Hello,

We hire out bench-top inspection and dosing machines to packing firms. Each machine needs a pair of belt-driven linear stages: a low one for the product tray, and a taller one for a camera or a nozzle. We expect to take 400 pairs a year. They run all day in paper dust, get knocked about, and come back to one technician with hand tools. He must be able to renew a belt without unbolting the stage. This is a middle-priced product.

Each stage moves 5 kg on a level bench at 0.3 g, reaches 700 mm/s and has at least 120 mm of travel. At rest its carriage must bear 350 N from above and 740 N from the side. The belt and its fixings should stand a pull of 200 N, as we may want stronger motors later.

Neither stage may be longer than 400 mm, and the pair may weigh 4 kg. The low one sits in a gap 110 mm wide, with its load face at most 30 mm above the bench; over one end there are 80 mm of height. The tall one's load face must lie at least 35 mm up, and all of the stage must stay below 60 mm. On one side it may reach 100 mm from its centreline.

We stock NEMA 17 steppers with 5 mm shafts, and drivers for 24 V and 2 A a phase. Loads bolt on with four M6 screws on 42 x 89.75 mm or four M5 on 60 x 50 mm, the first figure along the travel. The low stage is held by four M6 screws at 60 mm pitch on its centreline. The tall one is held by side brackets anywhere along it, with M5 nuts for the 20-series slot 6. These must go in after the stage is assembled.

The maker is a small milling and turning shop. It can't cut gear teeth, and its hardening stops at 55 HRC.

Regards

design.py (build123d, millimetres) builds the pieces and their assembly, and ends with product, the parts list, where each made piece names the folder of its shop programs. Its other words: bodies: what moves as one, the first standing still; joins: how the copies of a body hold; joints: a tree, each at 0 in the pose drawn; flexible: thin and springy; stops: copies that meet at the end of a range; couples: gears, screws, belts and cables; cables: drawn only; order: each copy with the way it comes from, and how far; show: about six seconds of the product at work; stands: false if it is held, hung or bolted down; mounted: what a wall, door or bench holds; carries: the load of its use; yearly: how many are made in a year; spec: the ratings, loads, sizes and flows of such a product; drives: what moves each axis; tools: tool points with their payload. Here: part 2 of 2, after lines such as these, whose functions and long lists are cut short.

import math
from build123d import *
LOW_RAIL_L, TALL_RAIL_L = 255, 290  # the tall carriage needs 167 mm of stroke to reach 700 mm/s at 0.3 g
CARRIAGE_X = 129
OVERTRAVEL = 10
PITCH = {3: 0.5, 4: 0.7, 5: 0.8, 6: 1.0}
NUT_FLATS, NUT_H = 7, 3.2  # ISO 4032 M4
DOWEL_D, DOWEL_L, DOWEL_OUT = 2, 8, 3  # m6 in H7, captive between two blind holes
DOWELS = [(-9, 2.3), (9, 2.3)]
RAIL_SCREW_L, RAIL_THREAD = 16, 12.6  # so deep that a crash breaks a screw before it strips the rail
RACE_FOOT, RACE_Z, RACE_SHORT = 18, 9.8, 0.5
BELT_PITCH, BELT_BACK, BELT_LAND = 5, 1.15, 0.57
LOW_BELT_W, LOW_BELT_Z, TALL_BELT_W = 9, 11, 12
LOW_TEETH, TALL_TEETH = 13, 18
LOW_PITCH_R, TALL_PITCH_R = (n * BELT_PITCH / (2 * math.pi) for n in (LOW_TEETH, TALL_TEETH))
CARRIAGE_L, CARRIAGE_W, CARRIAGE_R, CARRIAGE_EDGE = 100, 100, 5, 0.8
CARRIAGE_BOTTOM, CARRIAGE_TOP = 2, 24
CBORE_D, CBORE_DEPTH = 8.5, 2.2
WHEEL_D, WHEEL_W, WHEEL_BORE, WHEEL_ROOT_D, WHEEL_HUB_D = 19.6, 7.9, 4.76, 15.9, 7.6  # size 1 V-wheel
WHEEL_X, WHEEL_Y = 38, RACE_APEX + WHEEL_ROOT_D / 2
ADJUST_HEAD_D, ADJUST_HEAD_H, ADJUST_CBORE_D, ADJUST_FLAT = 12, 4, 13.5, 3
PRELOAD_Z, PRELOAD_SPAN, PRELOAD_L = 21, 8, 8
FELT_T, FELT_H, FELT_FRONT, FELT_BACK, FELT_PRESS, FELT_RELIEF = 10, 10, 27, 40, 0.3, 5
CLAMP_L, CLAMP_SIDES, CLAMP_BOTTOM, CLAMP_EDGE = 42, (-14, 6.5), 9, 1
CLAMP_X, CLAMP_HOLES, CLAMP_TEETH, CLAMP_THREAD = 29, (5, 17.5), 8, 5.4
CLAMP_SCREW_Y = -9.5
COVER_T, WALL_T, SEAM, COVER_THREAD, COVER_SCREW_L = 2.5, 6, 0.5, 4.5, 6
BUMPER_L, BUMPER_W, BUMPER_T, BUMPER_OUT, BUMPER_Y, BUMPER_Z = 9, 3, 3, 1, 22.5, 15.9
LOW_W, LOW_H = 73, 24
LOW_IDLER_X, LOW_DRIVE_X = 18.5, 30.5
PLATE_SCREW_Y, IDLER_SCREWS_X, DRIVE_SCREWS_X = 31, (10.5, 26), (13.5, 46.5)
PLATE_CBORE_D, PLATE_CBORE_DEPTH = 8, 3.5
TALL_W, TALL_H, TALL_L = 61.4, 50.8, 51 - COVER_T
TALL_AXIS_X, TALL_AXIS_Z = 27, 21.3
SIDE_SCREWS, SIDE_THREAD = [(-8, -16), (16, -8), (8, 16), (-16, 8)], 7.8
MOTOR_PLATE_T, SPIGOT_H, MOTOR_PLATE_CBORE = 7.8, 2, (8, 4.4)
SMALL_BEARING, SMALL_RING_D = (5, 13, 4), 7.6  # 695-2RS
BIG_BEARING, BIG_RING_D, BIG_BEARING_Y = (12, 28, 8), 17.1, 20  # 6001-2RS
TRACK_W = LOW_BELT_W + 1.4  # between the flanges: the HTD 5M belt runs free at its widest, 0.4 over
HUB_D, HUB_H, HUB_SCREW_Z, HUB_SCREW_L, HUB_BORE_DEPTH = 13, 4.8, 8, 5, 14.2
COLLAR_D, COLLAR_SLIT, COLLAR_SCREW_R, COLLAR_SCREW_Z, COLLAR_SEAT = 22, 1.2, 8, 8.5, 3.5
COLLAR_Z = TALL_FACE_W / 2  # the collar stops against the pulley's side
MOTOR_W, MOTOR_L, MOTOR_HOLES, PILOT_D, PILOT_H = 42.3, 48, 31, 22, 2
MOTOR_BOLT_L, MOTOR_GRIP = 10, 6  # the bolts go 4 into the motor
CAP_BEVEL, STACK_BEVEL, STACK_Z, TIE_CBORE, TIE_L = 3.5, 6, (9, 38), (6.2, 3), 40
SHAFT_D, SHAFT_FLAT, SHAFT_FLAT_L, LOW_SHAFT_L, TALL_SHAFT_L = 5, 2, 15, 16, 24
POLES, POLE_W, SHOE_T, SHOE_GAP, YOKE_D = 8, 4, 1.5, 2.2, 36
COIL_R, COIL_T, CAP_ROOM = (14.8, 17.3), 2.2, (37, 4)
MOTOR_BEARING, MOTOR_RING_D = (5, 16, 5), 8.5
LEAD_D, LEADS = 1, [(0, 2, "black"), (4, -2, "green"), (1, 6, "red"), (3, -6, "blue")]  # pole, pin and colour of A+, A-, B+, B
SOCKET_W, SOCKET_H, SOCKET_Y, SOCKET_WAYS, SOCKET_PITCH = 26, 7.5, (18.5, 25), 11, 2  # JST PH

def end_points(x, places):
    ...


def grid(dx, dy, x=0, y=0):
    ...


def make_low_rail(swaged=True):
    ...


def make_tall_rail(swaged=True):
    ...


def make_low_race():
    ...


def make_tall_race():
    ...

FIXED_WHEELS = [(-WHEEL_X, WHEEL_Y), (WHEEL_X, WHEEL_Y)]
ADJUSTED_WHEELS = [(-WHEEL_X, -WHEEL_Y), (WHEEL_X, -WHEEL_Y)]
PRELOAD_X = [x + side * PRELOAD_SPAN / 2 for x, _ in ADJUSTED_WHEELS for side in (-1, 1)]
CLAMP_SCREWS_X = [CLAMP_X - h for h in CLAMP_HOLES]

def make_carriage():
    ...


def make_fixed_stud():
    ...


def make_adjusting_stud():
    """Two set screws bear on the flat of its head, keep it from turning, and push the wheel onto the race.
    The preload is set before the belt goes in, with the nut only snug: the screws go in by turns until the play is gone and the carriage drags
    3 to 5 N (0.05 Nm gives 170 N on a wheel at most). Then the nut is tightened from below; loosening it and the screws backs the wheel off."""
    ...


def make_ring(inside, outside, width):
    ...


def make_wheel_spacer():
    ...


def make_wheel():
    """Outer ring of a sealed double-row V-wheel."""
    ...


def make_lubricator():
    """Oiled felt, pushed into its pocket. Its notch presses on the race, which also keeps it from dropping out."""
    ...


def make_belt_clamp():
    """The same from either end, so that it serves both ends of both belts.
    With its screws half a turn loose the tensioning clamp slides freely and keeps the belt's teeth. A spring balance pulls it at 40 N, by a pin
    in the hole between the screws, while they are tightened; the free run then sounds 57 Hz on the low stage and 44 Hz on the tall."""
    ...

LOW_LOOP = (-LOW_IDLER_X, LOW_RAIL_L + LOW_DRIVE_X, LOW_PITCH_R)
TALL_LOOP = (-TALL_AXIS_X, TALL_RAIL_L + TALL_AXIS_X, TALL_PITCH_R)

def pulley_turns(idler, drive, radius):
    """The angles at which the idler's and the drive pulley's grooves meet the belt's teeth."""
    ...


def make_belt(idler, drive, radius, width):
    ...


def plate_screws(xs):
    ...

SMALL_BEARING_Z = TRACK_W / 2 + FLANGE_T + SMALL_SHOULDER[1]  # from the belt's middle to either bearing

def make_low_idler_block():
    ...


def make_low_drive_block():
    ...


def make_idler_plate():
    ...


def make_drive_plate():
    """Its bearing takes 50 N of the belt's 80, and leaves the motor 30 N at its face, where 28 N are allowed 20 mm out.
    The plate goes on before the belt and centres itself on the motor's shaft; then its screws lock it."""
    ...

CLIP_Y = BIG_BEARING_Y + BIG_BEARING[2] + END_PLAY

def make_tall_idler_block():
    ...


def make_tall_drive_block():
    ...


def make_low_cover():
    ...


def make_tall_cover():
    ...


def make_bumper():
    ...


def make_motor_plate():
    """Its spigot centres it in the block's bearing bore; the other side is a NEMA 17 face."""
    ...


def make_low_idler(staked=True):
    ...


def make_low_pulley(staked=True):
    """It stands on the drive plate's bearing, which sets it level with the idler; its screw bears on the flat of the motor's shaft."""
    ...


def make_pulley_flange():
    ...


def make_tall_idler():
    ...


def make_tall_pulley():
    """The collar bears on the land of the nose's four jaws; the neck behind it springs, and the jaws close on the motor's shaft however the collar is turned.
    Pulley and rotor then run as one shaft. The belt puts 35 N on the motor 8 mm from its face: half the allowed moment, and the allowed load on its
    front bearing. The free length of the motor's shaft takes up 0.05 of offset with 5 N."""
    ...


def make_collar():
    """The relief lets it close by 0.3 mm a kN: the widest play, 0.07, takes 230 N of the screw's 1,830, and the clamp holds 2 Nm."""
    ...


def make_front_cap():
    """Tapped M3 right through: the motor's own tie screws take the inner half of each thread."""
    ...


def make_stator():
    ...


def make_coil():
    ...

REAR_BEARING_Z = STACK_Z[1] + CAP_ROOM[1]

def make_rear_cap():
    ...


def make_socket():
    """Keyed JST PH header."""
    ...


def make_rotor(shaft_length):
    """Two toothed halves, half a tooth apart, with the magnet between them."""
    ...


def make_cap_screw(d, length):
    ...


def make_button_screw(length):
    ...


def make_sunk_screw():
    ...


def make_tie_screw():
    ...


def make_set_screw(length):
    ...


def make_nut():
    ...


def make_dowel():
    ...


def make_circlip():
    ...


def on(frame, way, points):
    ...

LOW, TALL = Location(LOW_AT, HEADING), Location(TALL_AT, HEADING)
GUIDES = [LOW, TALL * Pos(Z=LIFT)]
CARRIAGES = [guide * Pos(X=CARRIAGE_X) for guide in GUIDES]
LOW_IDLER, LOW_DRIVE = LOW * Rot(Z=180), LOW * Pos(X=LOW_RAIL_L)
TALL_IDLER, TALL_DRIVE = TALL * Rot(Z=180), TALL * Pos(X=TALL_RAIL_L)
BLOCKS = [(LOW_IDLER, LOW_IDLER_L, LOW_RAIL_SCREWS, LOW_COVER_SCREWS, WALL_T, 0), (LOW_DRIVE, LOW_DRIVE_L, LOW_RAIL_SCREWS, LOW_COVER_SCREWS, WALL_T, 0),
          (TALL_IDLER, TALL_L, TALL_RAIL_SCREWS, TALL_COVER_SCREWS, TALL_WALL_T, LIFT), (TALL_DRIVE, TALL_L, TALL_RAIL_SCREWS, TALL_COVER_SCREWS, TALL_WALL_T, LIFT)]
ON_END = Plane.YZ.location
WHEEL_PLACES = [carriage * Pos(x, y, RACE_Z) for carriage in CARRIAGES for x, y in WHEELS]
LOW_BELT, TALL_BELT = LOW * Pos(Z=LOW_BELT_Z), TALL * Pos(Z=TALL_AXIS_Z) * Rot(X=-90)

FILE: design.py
LOW_IDLER_AXIS, LOW_DRIVE_AXIS = (LOW_BELT * Pos(X=x) * Rot(Z=turn) for x, turn in zip(LOW_LOOP, pulley_turns(*LOW_LOOP)))
TALL_IDLER_AXIS, TALL_DRIVE_AXIS = (TALL_BELT * Pos(X=x) * Rot(Z=turn) * Rot(X=180) for x, turn in zip(TALL_LOOP, pulley_turns(*TALL_LOOP)))
BIG_SEATS = [TALL_IDLER_AXIS, TALL_IDLER_AXIS * Rot(X=180), TALL_DRIVE_AXIS * Rot(X=180)]
SMALL_SEATS = [LOW_IDLER_AXIS, LOW_IDLER_AXIS * Rot(X=180), LOW_DRIVE_AXIS * Rot(X=180)]
FLANGE_SEATS = [*SMALL_SEATS, LOW_DRIVE_AXIS]
COLLAR = TALL_DRIVE * Pos(TALL_AXIS_X, -COLLAR_Z, TALL_AXIS_Z) * Rot(X=90)
MOTOR_PLATE = TALL_DRIVE * Pos(TALL_AXIS_X, -TALL_W / 2, TALL_AXIS_Z) * Rot(X=90)
LOW_MOTOR, TALL_MOTOR = LOW_DRIVE * Pos(LOW_DRIVE_X, 0, LOW_H) * Rot(Z=180), MOTOR_PLATE * Pos(Z=MOTOR_PLATE_T)

if __name__ == "__main__":
    low_race, tall_race = make_low_race(), make_tall_race()
    carriage, clamp, bumper, lubricator = make_carriage(), make_belt_clamp(), make_bumper(), make_lubricator()
    fixed_stud, adjusting_stud, spacer = make_fixed_stud(), make_adjusting_stud(), make_wheel_spacer()
    wheel, wheel_hub = make_wheel(), make_ring(WHEEL_BORE, WHEEL_HUB_D, WHEEL_W)
    low_cover, tall_cover, flange = make_low_cover(), make_tall_cover(), make_pulley_flange()
    front_cap, stator, coil, rear_cap, socket = make_front_cap(), make_stator(), make_coil(), make_rear_cap(), make_socket()
    motor_bearing, tie_screw = make_ring(MOTOR_RING_D, *MOTOR_BEARING[1:]), make_tie_screw()
    small_inner, small_outer = make_ring(SMALL_BEARING[0], SMALL_RING_D, SMALL_BEARING[2]), make_ring(SMALL_RING_D, *SMALL_BEARING[1:])
    big_inner, big_outer = make_ring(BIG_BEARING[0], BIG_RING_D, BIG_BEARING[2]), make_ring(BIG_RING_D, *BIG_BEARING[1:])
    circlip, dowel, nut = make_circlip(), make_dowel(), make_nut()
    rail_screw, mount_screw, cover_screw, motor_bolt = make_cap_screw(4, RAIL_SCREW_L), make_cap_screw(4, 10), make_sunk_screw(), make_cap_screw(3, MOTOR_BOLT_L)
    clamp_screw, plate_screw, preload_screw = make_button_screw(6), make_button_screw(20), make_set_screw(PRELOAD_L)
    assembly = Compound(children=[
        LOW * make_low_rail(),  # Low rail-1
        TALL * make_tall_rail(),  # Tall rail-1
        *[GUIDES[0] * Pos(LOW_RAIL_L / 2, s * RACE_FOOT, RACE_Z) * Rot(X=-90 * s) * low_race for s in (-1, 1)],  # Low race
        *[GUIDES[1] * Pos(TALL_RAIL_L / 2, s * RACE_FOOT, RACE_Z) * Rot(X=-90 * s) * tall_race for s in (-1, 1)],  # Tall race
        *[p * dowel for b, *_ in BLOCKS for p in on(b, (-1, 0, 0), end_points(DOWEL_OUT, DOWELS))],  # Dowel
        LOW_IDLER * make_low_idler_block(),  # Low idler block-1
        LOW_DRIVE * make_low_drive_block(),  # Low drive block-1
        TALL_IDLER * make_tall_idler_block(),  # Tall idler block-1
        TALL_DRIVE * make_tall_drive_block(),  # Tall drive block-1
        *[p * rail_screw for b, _, screws, _, wall, _ in BLOCKS for p in on(b, (1, 0, 0), end_points(wall, screws))],  # Rail screw
        *[b * Pos(-BUMPER_OUT, s * BUMPER_Y, BUMPER_Z + lift) * ON_END * bumper for b, *_, lift in BLOCKS for s in (-1, 1)],  # Bumper
        LOW_IDLER * make_idler_plate(),  # Idler plate-1
        LOW_DRIVE * make_drive_plate(),  # Drive plate-1
        *[b * Pos(x, y, LOW_H - PLATE_CBORE_DEPTH) * plate_screw for b, xs in ((LOW_IDLER, IDLER_SCREWS_X), (LOW_DRIVE, DRIVE_SCREWS_X)) for x, y in plate_screws(xs)],  # Plate screw
        *[b * Pos(X=length) * ON_END * low_cover for b, length, *_ in BLOCKS[:2]],  # Low cover
        *[b * Pos(X=length) * ON_END * tall_cover for b, length, *_ in BLOCKS[2:]],  # Tall cover
        *[p * cover_screw for b, length, _, screws, *_ in BLOCKS for p in on(b, (1, 0, 0), end_points(length + COVER_T, screws))],  # Cover screw
        *[c * carriage for c in CARRIAGES],  # Carriage
        *[c * Pos(x, y) * fixed_stud for c in CARRIAGES for x, y in FIXED_WHEELS],  # Fixed stud
        *[c * Pos(x, y) * adjusting_stud for c in CARRIAGES for x, y in ADJUSTED_WHEELS],  # Adjusting stud
        *[p * preload_screw for c in CARRIAGES for p in on(c, (0, -1, 0), [(x, -WHEEL_Y - ADJUST_FLAT - PRELOAD_L, PRELOAD_Z) for x in PRELOAD_X])],  # Preload screw
        *[w * Pos(Z=WHEEL_W / 2) * spacer for w in WHEEL_PLACES],  # Wheel spacer
        *[w * Pos(Z=-WHEEL_W / 2) * wheel_hub for w in WHEEL_PLACES],  # Wheel inner ring
        *[w * wheel for w in WHEEL_PLACES],  # Wheel
        *[w * Pos(Z=-WHEEL_W / 2 - NUT_H) * nut for w in WHEEL_PLACES],  # Wheel nut
        *[c * Rot(Z=turn) * Pos(-FELT_T / 2, 0, RACE_Z) * ON_END * lubricator for c in CARRIAGES for turn in (0, 180)],  # Lubricator
        *[c * Pos(X=s * CLAMP_X) * clamp for c in CARRIAGES for s in (1, -1)],  # Belt clamp
        *[c * Pos(s * x, CLAMP_SCREW_Y, CARRIAGE_TOP - CBORE_DEPTH) * clamp_screw for c in CARRIAGES for s in (1, -1) for x in CLAMP_SCREWS_X],  # Clamp screw
        LOW_BELT * make_belt(*LOW_LOOP, LOW_BELT_W),  # Low belt-1
        TALL_BELT * make_belt(*TALL_LOOP, TALL_BELT_W),  # Tall belt-1
        LOW_IDLER_AXIS * make_low_idler(),  # Low idler-1
        *[s * Pos(Z=SMALL_BEARING_Z) * small_inner for s in SMALL_SEATS],  # Small bearing inner ring
        *[s * Pos(Z=SMALL_BEARING_Z) * small_outer for s in SMALL_SEATS],  # Small bearing outer ring
        LOW_DRIVE_AXIS * make_low_pulley(),  # Low pulley-1
        *[s * Pos(Z=TRACK_W / 2) * flange for s in FLANGE_SEATS],  # Pulley flange
        LOW_DRIVE_AXIS * Pos(SHAFT_FLAT + HUB_SCREW_L, 0, HUB_SCREW_Z) * Rot(Y=90) * make_set_screw(HUB_SCREW_L),  # Pulley screw-1
        TALL_IDLER_AXIS * make_tall_idler(),  # Tall idler-1
        TALL_DRIVE_AXIS * make_tall_pulley(),  # Tall pulley-1
        *[s * Pos(Z=BIG_BEARING_Y) * big_inner for s in BIG_SEATS],  # Big bearing inner ring
        *[s * Pos(Z=BIG_BEARING_Y) * big_outer for s in BIG_SEATS],  # Big bearing outer ring
        *[s * Pos(Z=CLIP_Y) * circlip for s in BIG_SEATS],  # Circlip
        COLLAR * make_collar(),  # Collar-1
        COLLAR * Pos(COLLAR_SEAT, COLLAR_SCREW_R, COLLAR_SCREW_Z) * Rot(Y=90) * make_cap_screw(3, 10),  # Collar screw-1
        MOTOR_PLATE * make_motor_plate(),  # Motor plate-1
        *[MOTOR_PLATE * Pos(x, y, MOTOR_PLATE_T - MOTOR_PLATE_CBORE[1]) * mount_screw for x, y in SIDE_SCREWS],  # Motor plate screw
        LOW_MOTOR * front_cap,  # Low motor front cap-1
        LOW_MOTOR * stator,  # Low motor stator-1
        *[LOW_MOTOR * Rot(Z=k * 360 / POLES) * coil for k in range(POLES)],  # Low motor coil
        LOW_MOTOR * rear_cap,  # Low motor rear cap-1
        LOW_MOTOR * socket,  # Low motor socket-1
        *[LOW_MOTOR * Pos(Z=z) * motor_bearing for z in (0, REAR_BEARING_Z)],  # Low motor bearing
        *[LOW_MOTOR * Pos(x, y, MOTOR_L - TIE_CBORE[1]) * tie_screw for x, y in grid(MOTOR_HOLES, MOTOR_HOLES)],  # Low motor tie screw
        LOW_DRIVE_AXIS * Pos(Z=LOW_H - LOW_BELT_Z) * make_rotor(LOW_SHAFT_L),  # Low motor rotor-1
        TALL_MOTOR * front_cap,  # Tall motor front cap-1
        TALL_MOTOR * stator,  # Tall motor stator-1
        *[TALL_MOTOR * Rot(Z=k * 360 / POLES) * coil for k in range(POLES)],  # Tall motor coil
        TALL_MOTOR * rear_cap,  # Tall motor rear cap-1
        TALL_MOTOR * socket,  # Tall motor socket-1
        *[TALL_MOTOR * Pos(Z=z) * motor_bearing for z in (0, REAR_BEARING_Z)],  # Tall motor bearing
        *[TALL_MOTOR * Pos(x, y, MOTOR_L - TIE_CBORE[1]) * tie_screw for x, y in grid(MOTOR_HOLES, MOTOR_HOLES)],  # Tall motor tie screw
        TALL_DRIVE_AXIS * Pos(Z=TALL_W / 2 + MOTOR_PLATE_T) * make_rotor(TALL_SHAFT_L),  # Tall motor rotor-1
        *[m * Pos(x, y, -MOTOR_GRIP) * Rot(X=180) * motor_bolt for m in (LOW_MOTOR, TALL_MOTOR) for x, y in grid(MOTOR_HOLES, MOTOR_HOLES)],  # Motor bolt
    ])


def copies(name, *numbers):
    return [f"{name}-{n}" for n in numbers]


def run(name, first, count):
    return copies(name, *range(first, first + count))


def made(name, material, finish, **more):
    return {name: {"folder": name.lower().replace(" ", "_"), "material": material, "finish": finish, **more}}


def point(place, *at):
    return list((place * Pos(*at)).position) if at else list(place.position)


ANODISED, BRIGHT, BLACK = "#c4c8ca anodised aluminium", "bright steel", "blackened steel"
WHEEL_NAME = "sealed double-row V-wheel bearing, size 1, 19.6 x 7.9 x 4.76"


def motor_pieces(build, shaft, colour):
    name = f"NEMA 17 hybrid stepper motor 42 x 48, 1.8 deg, 24 V 2 A, 0.59 Nm, shaft 5 x {shaft}"
    parts = {"front cap": ("aluminium A380", colour, 26), "stator": ("electrical steel M400-50A", colour, 180), "coil": ("copper", "copper", 3.5),
             "rear cap": ("aluminium A380", colour, 28), "socket": ("PA6", "white plastic", 2), "bearing": ("bearing steel 100Cr6", BRIGHT, 4),
             "rotor": ("electrical steel M400-50A", BRIGHT, 79), "tie screw": ("bolt steel 23MnB4", "zinc steel", 2.3)}
    pieces = {f"{build} motor {part}": {"bought": name, "material": m, "finish": f, "grams": g} for part, (m, f, g) in parts.items()}
    pieces[f"{build} motor front cap"]["threads"] = [{"male": False, "d": 3, "pitch": PITCH[3], "from": [x, y, 0], "to": [x, y, STACK_Z[0]]} for x, y in grid(MOTOR_HOLES, MOTOR_HOLES)]
    pieces[f"{build} motor tie screw"]["threads"] = [{"male": True, "d": 3, "pitch": PITCH[3], "from": [0, 0, 12 - TIE_L], "to": [0, 0, -TIE_L]}]
    return pieces


def motor_copies(build):
    counts = {"front cap": 1, "stator": 1, "rear cap": 1, "socket": 1, "rotor": 1, "coil": POLES, "bearing": 2, "tie screw": 4}
    return [c for part, count in counts.items() for c in run(f"{build} motor {part}", 1, count)]


def carriage_copies(k):
    """All that rides on carriage k, but for the wheels' outer rings."""
    pairs = [c for name in ("Fixed stud", "Adjusting stud", "Lubricator", "Belt clamp") for c in run(name, 2 * k + 1, 2)]
    fours = [c for name in ("Preload screw", "Wheel spacer", "Wheel inner ring", "Wheel nut", "Clamp screw") for c in run(name, 4 * k + 1, 4)]
    return [f"Carriage-{k + 1}", *pairs, *fours]


def put(names, way=None, travel=None):
    return {"put": names, "from": list(way), "travel": travel} if travel else {"put": names}


X, Y, Z = LOW.x_axis.direction, LOW.y_axis.direction, LOW.z_axis.direction  # a stage's own axes
NX, NY, NZ = -X, -Y, -Z


def guide_steps(k, build, screws):
    """Rail, races, carriage and both end blocks of stage k."""
    two, four, first_screw = 2 * k + 1, 4 * k + 1, 4 * k + 1
    steps = [put([f"{build} rail-1"], Z, 40), put([f"{build} race-1"], NY, 15), put([f"{build} race-2"], Y, 15),
             put(run("Dowel", four, 2), NX, 10), put(run("Dowel", four + 2, 2), X, 10),
             {"group": f"{build} carriage", "steps": [
                 put([f"Carriage-{k + 1}"]), put(run("Fixed stud", two, 2) + run("Adjusting stud", two, 2), Z, 25), put(run("Wheel spacer", four, 4), NZ, 16),
                 *[put([f"Wheel inner ring-{n}", f"Wheel-{n}"], NZ, 16) for n in range(four, four + 4)],
                 put(run("Wheel nut", four, 4), NZ, 8), put(run("Lubricator", two, 2), NZ, 16)]},
             put([f"@{build} carriage"], NX, CARRIAGE_X + CARRIAGE_L), put(run("Preload screw", four, 4), NY, 12)]
    for n, (block, way, back) in enumerate(((f"{build} idler block", NX, X), (f"{build} drive block", X, NX))):
        steps += [{"group": block, "steps": [put([f"{block}-1"]), put(run("Bumper", four + 2 * n, 2), back, 5)]}, put([f"@{block}"], way, 15),
                  put(run("Rail screw", first_screw + screws * n, screws), way, 70)]
    return steps


def belt_steps(k, build):
    """The clamps slide under the carriage with the belt's ends, the tensioning clamp is drawn along its slot, and the covers close the blocks."""
    return [{"put": [f"Belt clamp-{2 * k + 1}"], "path": [X * (CLAMP_L + 5), Z * 30]}, {"put": [f"Belt clamp-{2 * k + 2}"], "path": [NX * (CLAMP_L + 5), Z * 30]},
            {"put": [f"{build} belt-1"], "in_place": "threaded"}, put(run("Clamp screw", 4 * k + 1, 4), Z, 12),
            put([f"{build} cover-1"], NX, 10), put(run("Cover screw", 4 * k + 1, 2), NX, 12), put([f"{build} cover-2"], X, 10), put(run("Cover screw", 4 * k + 3, 2), X, 12)]


def bearing(size, n):
    return [f"{size} bearing inner ring-{n}", f"{size} bearing outer ring-{n}"]


def hinge(name, place, axis, on_body="frame"):
    return {"name": name, "type": "hinge", "on": on_body, "moves": name, "at": point(place), "axis": list(axis)}


def phase_lead(motor, pole, pin_x, colour):
    """From the end of a coil to the back of the motor's socket."""
    coil, z = motor * Rot(Z=pole * 360 / POLES), STACK_Z[1] + COIL_T + LEAD_D / 2
    inward, outward = motor.x_axis.direction * -math.copysign(1, pin_x), motor.y_axis.direction
    return {"d": LEAD_D, "finish": f"{colour} plastic", "through": [["frame", point(coil, sum(COIL_R) / 2, 0, z), inward], ["frame", point(motor, pin_x, SOCKET_Y[0] - 2, z + 0.5), outward],
                                                                   ["frame", point(motor, pin_x, SOCKET_Y[0], z + 0.5), outward]]}


BUILDS = ("low", "tall")
HARD_RANGES = [[CARRIAGE_L / 2 + BUMPER_OUT - CARRIAGE_X, length - CARRIAGE_L / 2 - BUMPER_OUT - CARRIAGE_X] for length in (LOW_RAIL_L, TALL_RAIL_L)]
LOW_STROKE, TALL_STROKE = ([CARRIAGE_L / 2 + OVERTRAVEL - CARRIAGE_X, length - CARRIAGE_L / 2 - OVERTRAVEL - CARRIAGE_X] for length in (LOW_RAIL_L, TALL_RAIL_L))
HOLDING_NM, RUNNING_NM, SPEED = 0.59, 0.4, 700

product = {
    "name": "Belt-driven linear stages, low and tall build",
    "yearly": 400,
    "pieces": {
        **made("Low rail", "aluminium 6063-T6", ANODISED, set=True), **made("Tall rail", "aluminium 6063-T6", ANODISED, set=True),
        **made("Low race", "stainless steel 420", "stainless steel"), **made("Tall race", "stainless steel 420", "stainless steel"),
        **{k: v for name in ("Carriage", "Low idler block", "Low drive block", "Tall idler block", "Tall drive block", "Idler plate", "Drive plate", "Motor plate",
                               "Tall idler", "Tall pulley")
           for k, v in made(name, "aluminium 6061-T6", ANODISED).items()},
        **made("Low cover", "aluminium 5052-H32", ANODISED), **made("Tall cover", "aluminium 5052-H32", ANODISED),
        **made("Belt clamp", "aluminium 7075-T6", "aluminium"), **made("Collar", "aluminium 7075-T6", ANODISED),
        **made("Low idler", "aluminium 6061-T6", ANODISED, set=True), **made("Low pulley", "aluminium 6061-T6", ANODISED, set=True),
        **made("Pulley flange", "aluminium 5052-H32", ANODISED), **made("Wheel spacer", "stainless steel 303", "stainless steel"),
        **made("Fixed stud", "alloy steel 42CrMo4", "nickel"), **made("Adjusting stud", "alloy steel 42CrMo4", "nickel"),
        **made("Bumper", "rubber NBR", "black rubber"), **made("Lubricator", "felt", "white felt"),
        "Low belt": {"bought": "open timing belt HTD 5M x 9, glass cord", "material": "rubber CR", "finish": "#0a8fd6 rubber", "grams": 22},
        "Tall belt": {"bought": "open timing belt HTD 5M x 12, glass cord", "material": "rubber CR", "finish": "#0a8fd6 rubber", "grams": 34},
        "Wheel": {"bought": WHEEL_NAME, "material": "stainless steel 420", "finish": BRIGHT, "grams": 9},
        "Wheel inner ring": {"bought": WHEEL_NAME, "material": "stainless steel 420", "finish": BRIGHT, "grams": 2},
        "Small bearing inner ring": {"bought": "BEARING 695"}, "Small bearing outer ring": {"bought": "BEARING 695"},
        "Big bearing inner ring": {"bought": "BEARING 6001"}, "Big bearing outer ring": {"bought": "BEARING 6001", "finish": BLACK},
        "Circlip": {"bought": "DIN 472 circlip 28 x 1.2", "material": "spring steel", "finish": BLACK, "grams": 1.7, "flexible": True},
        "Dowel": {"bought": "ISO2338 2x8"}, "Wheel nut": {"bought": "ISO4032 M4"},
        **{name: {"bought": size, "finish": BLACK} for name, size in (
            ("Rail screw", f"ISO4762 M4x{RAIL_SCREW_L}"), ("Motor plate screw", "ISO4762 M4x10"), ("Collar screw", "ISO4762 M3x10"), ("Plate screw", "ISO7380 M4x20"),
            ("Clamp screw", "ISO7380 M4x6"), ("Cover screw", f"ISO10642 M3x{COVER_SCREW_L}"), ("Preload screw", "ISO4026 M3x8"), ("Pulley screw", "ISO4026 M3x5"),
            ("Motor bolt", f"ISO4762 M3x{MOTOR_BOLT_L}"))},
        **motor_pieces("Low", LOW_SHAFT_L, "#8d8a8c paint"), **motor_pieces("Tall", TALL_SHAFT_L, "#4a484a paint"),
    },
    "bodies": {
        "frame": ["Low rail-1", "Tall rail-1"],
        "low carriage": carriage_copies(0), "tall carriage": carriage_copies(1),
        "low motor": ["Low motor rotor-1", "Low pulley-1", "Pulley screw-1", *copies("Pulley flange", 3, 4), "Small bearing inner ring-3"],
        "low idler": ["Low idler-1", *copies("Pulley flange", 1, 2), *copies("Small bearing inner ring", 1, 2)],
        "tall motor": ["Tall motor rotor-1", "Tall pulley-1", "Collar-1", "Collar screw-1", "Big bearing inner ring-3"],
        "tall idler": ["Tall idler-1", *copies("Big bearing inner ring", 1, 2)],
        **{f"wheel {n + 1}": [f"Wheel-{n + 1}"] for n in range(8)},
    },
    "joins": [
        *[[f"{build} race-{n}", f"{build} rail-1", "crimp"] for build in ("Low", "Tall") for n in (1, 2)],
        *[[f"Bumper-{n + 1}", ("Low idler", "Low drive", "Tall idler", "Tall drive")[n // 2] + " block-1", "glue"] for n in range(8)],
        *[[f"Fixed stud-{n + 1}", f"Carriage-{n // 2 + 1}", "press"] for n in range(4)],
        *[[f"Pulley flange-{n + 1}", ("Low idler-1", "Low pulley-1")[n // 2], "stake"] for n in range(4)],
        *[[f"Small bearing inner ring-{n + 1}", shaft, "press"] for n, shaft in enumerate(("Low idler-1", "Low idler-1", "Low pulley-1"))],
        *[[f"Big bearing inner ring-{n + 1}", shaft, "press"] for n, shaft in enumerate(("Tall idler-1", "Tall idler-1", "Tall pulley-1"))],
        *[[f"Circlip-{n + 1}", f"Tall {block} block-1", "snap"] for n, block in enumerate(("idler", "idler", "drive"))],
        ["Collar-1", "Tall pulley-1", "clamp"], ["Tall pulley-1", "Tall motor rotor-1", "clamp"],
    ],
    "joints": [
        *[{"name": f"{b} travel", "type": "slide", "on": "frame", "moves": f"{b} carriage", "at": point(c, 0, 0, RACE_Z), "axis": list(X), "range": hard_range}
          for b, c, hard_range in zip(BUILDS, CARRIAGES, HARD_RANGES)],
        hinge("low motor", LOW_DRIVE_AXIS, Z), hinge("low idler", LOW_IDLER_AXIS, Z), hinge("tall motor", TALL_DRIVE_AXIS, Y), hinge("tall idler", TALL_IDLER_AXIS, Y),
        *[hinge(f"wheel {n + 1}", place, Z, f"{BUILDS[n // 4]} carriage") for n, place in enumerate(WHEEL_PLACES)],
    ],
    # The bumpers take a homing run at 25 mm/s, but no crash at working speed: the controller keeps the carriage within the stroke.
    # Home and limit switches are accessories, which the host machine carries.
    "stops": [{"joint": f"{b} travel", "at": HARD_RANGES[k][end], "between": [f"Carriage-{k + 1}", f"Bumper-{4 * k + 2 * end + 1}"]} for k, b in enumerate(BUILDS) for end in (0, 1)],
    "couples": [
        *[{"follows": f"{b} {shaft}", "drive": f"{b} travel", "ratio": 360 / (teeth * BELT_PITCH),
           "between": [f"{b.title()} {pulley}-1", f"Belt clamp-{2 * k + n}"], "belt": f"{b.title()} belt-1"}
          for k, (b, teeth) in enumerate(zip(BUILDS, (LOW_TEETH, TALL_TEETH))) for shaft, pulley, n in (("motor", "pulley", 1), ("idler", "idler", 2))],
        *[{"follows": f"wheel {n + 1}", "drive": f"{BUILDS[n // 4]} travel", "between": [f"Wheel-{n + 1}", f"{BUILDS[n // 4].title()} race-{2 if n % 4 < 2 else 1}"], "friction": True} for n in range(8)],
    ],
    # A stepper's torque falls with speed, to about 0.3 Nm at the low stage's top speed; rated is its running torque and peak its holding torque
    "drives": [{"joint": f"{b} travel", "by": [f"{b.title()} motor stator-1", f"{b.title()} motor rotor-1"], "rated": round(1000 * RUNNING_NM / r),
                "peak": round(1000 * HOLDING_NM / r), "speed": SPEED, "brake": False} for b, r in zip(BUILDS, (LOW_PITCH_R, TALL_PITCH_R))],
    # The payload is for a level rail, at 0.3 g. Without a brake, an upright carriage drops when the power is cut.
    "tools": [{"on": f"Carriage-{k + 1}", "at": point(c, 0, 0, CARRIAGE_TOP), "payload_kg": 5} for k, c in enumerate(CARRIAGES)],
    # Supply: 24 V DC, 2 A a phase, from one two-phase microstepping driver a motor in the host machine's cabinet; the host's stop button cuts it.
    # Low motor and tall motor: phases A and B, four leads from the coils to the keyed JST PH socket (2 A a pin) in the rear cap, where the host's cable plugs in.
    # The stages run open loop: they have no brake, encoder, sensor, fan or board, and no cable moves.
    "cables": [phase_lead(motor, *lead) for motor in (LOW_MOTOR, TALL_MOTOR) for lead in LEADS],
    "order": [
        *guide_steps(0, "Low", 2),
        {"group": "low idler", "steps": [put(["Low idler-1"]), put(["Pulley flange-1"], Z, 8), put(["Pulley flange-2"], NZ, 8),
                                         put(bearing("Small", 1), Z, 8), put(bearing("Small", 2), NZ, 8)]},
        put(["@low idler"], NZ, 25), put(["Idler plate-1"], NZ, 10), put(run("Plate screw", 1, 4), Z, 25),
        put(motor_copies("Low"), Z, 25), put(run("Motor bolt", 1, 4), NZ, 30),
        {"group": "low pulley", "steps": [put(["Low pulley-1"]), put(["Pulley flange-3"], NZ, 8), put(["Pulley flange-4"], Z, 8),
                                          put(bearing("Small", 3), NZ, 8), put(["Drive plate-1"], NZ, 8)]},
        put(["@low pulley"], NZ, 25), put(run("Plate screw", 5, 4), Z, 25), put(["Pulley screw-1"], LOW_DRIVE_AXIS.x_axis.direction, 40),
        *belt_steps(0, "Low"),
        *guide_steps(1, "Tall", 4),
        {"group": "tall idler", "steps": [put(["Tall idler-1"]), put(bearing("Big", 1), NY, 12), put(bearing("Big", 2), Y, 12)]},
        put(["@tall idler"], NY, 65), put(["Circlip-1"], NY, 6), put(["Circlip-2"], Y, 6),
        {"group": "tall pulley", "steps": [put(["Tall pulley-1"]), put(bearing("Big", 3), Y, 12), put(["Collar-1"], NY, 12)]},
        put(["@tall pulley"], Y, 55), put(["Circlip-3"], Y, 6), put(["Motor plate-1"], NY, 8), put(run("Motor plate screw", 1, 4), NY, 15),
        put(motor_copies("Tall"), NY, 32), put(run("Motor bolt", 5, 4), Y, TALL_W + 15), put(["Collar screw-1"], X, 32),
        *belt_steps(1, "Tall"),
    ],
    "show": [{"move": {"low travel": LOW_STROKE[1], "tall travel": TALL_STROKE[0]}, "seconds": 1.2}, {"move": {"low travel": LOW_STROKE[0], "tall travel": TALL_STROKE[1]}, "seconds": 1.8},
             {"move": {"low travel": LOW_STROKE[1], "tall travel": TALL_STROKE[0]}, "seconds": 1.8}, {"move": {"low travel": 0, "tall travel": 0}, "seconds": 1.2}],
    "carries": [{"on": [f"Carriage-{k + 1}"], "newtons": 350} for k in range(2)],
    "spec": {"grams": 3628, "volts": 24, "watts": 22,
             "loads": [*[{"on": f"Carriage-{k + 1}", "newtons": 740, "way": Y, "at": point(c, 0, -CARRIAGE_W / 2, RACE_Z)} for k, c in enumerate(CARRIAGES)],
                       *[{"joint": f"{b} travel", "newtons": 200} for b in BUILDS]],
             "mates": [["Low drive block-1", "NEMA 17"], ["Motor plate-1", "NEMA 17"]]},
    "stands": False,
    "mounted": ["Low rail-1", "Tall rail-1"],
}
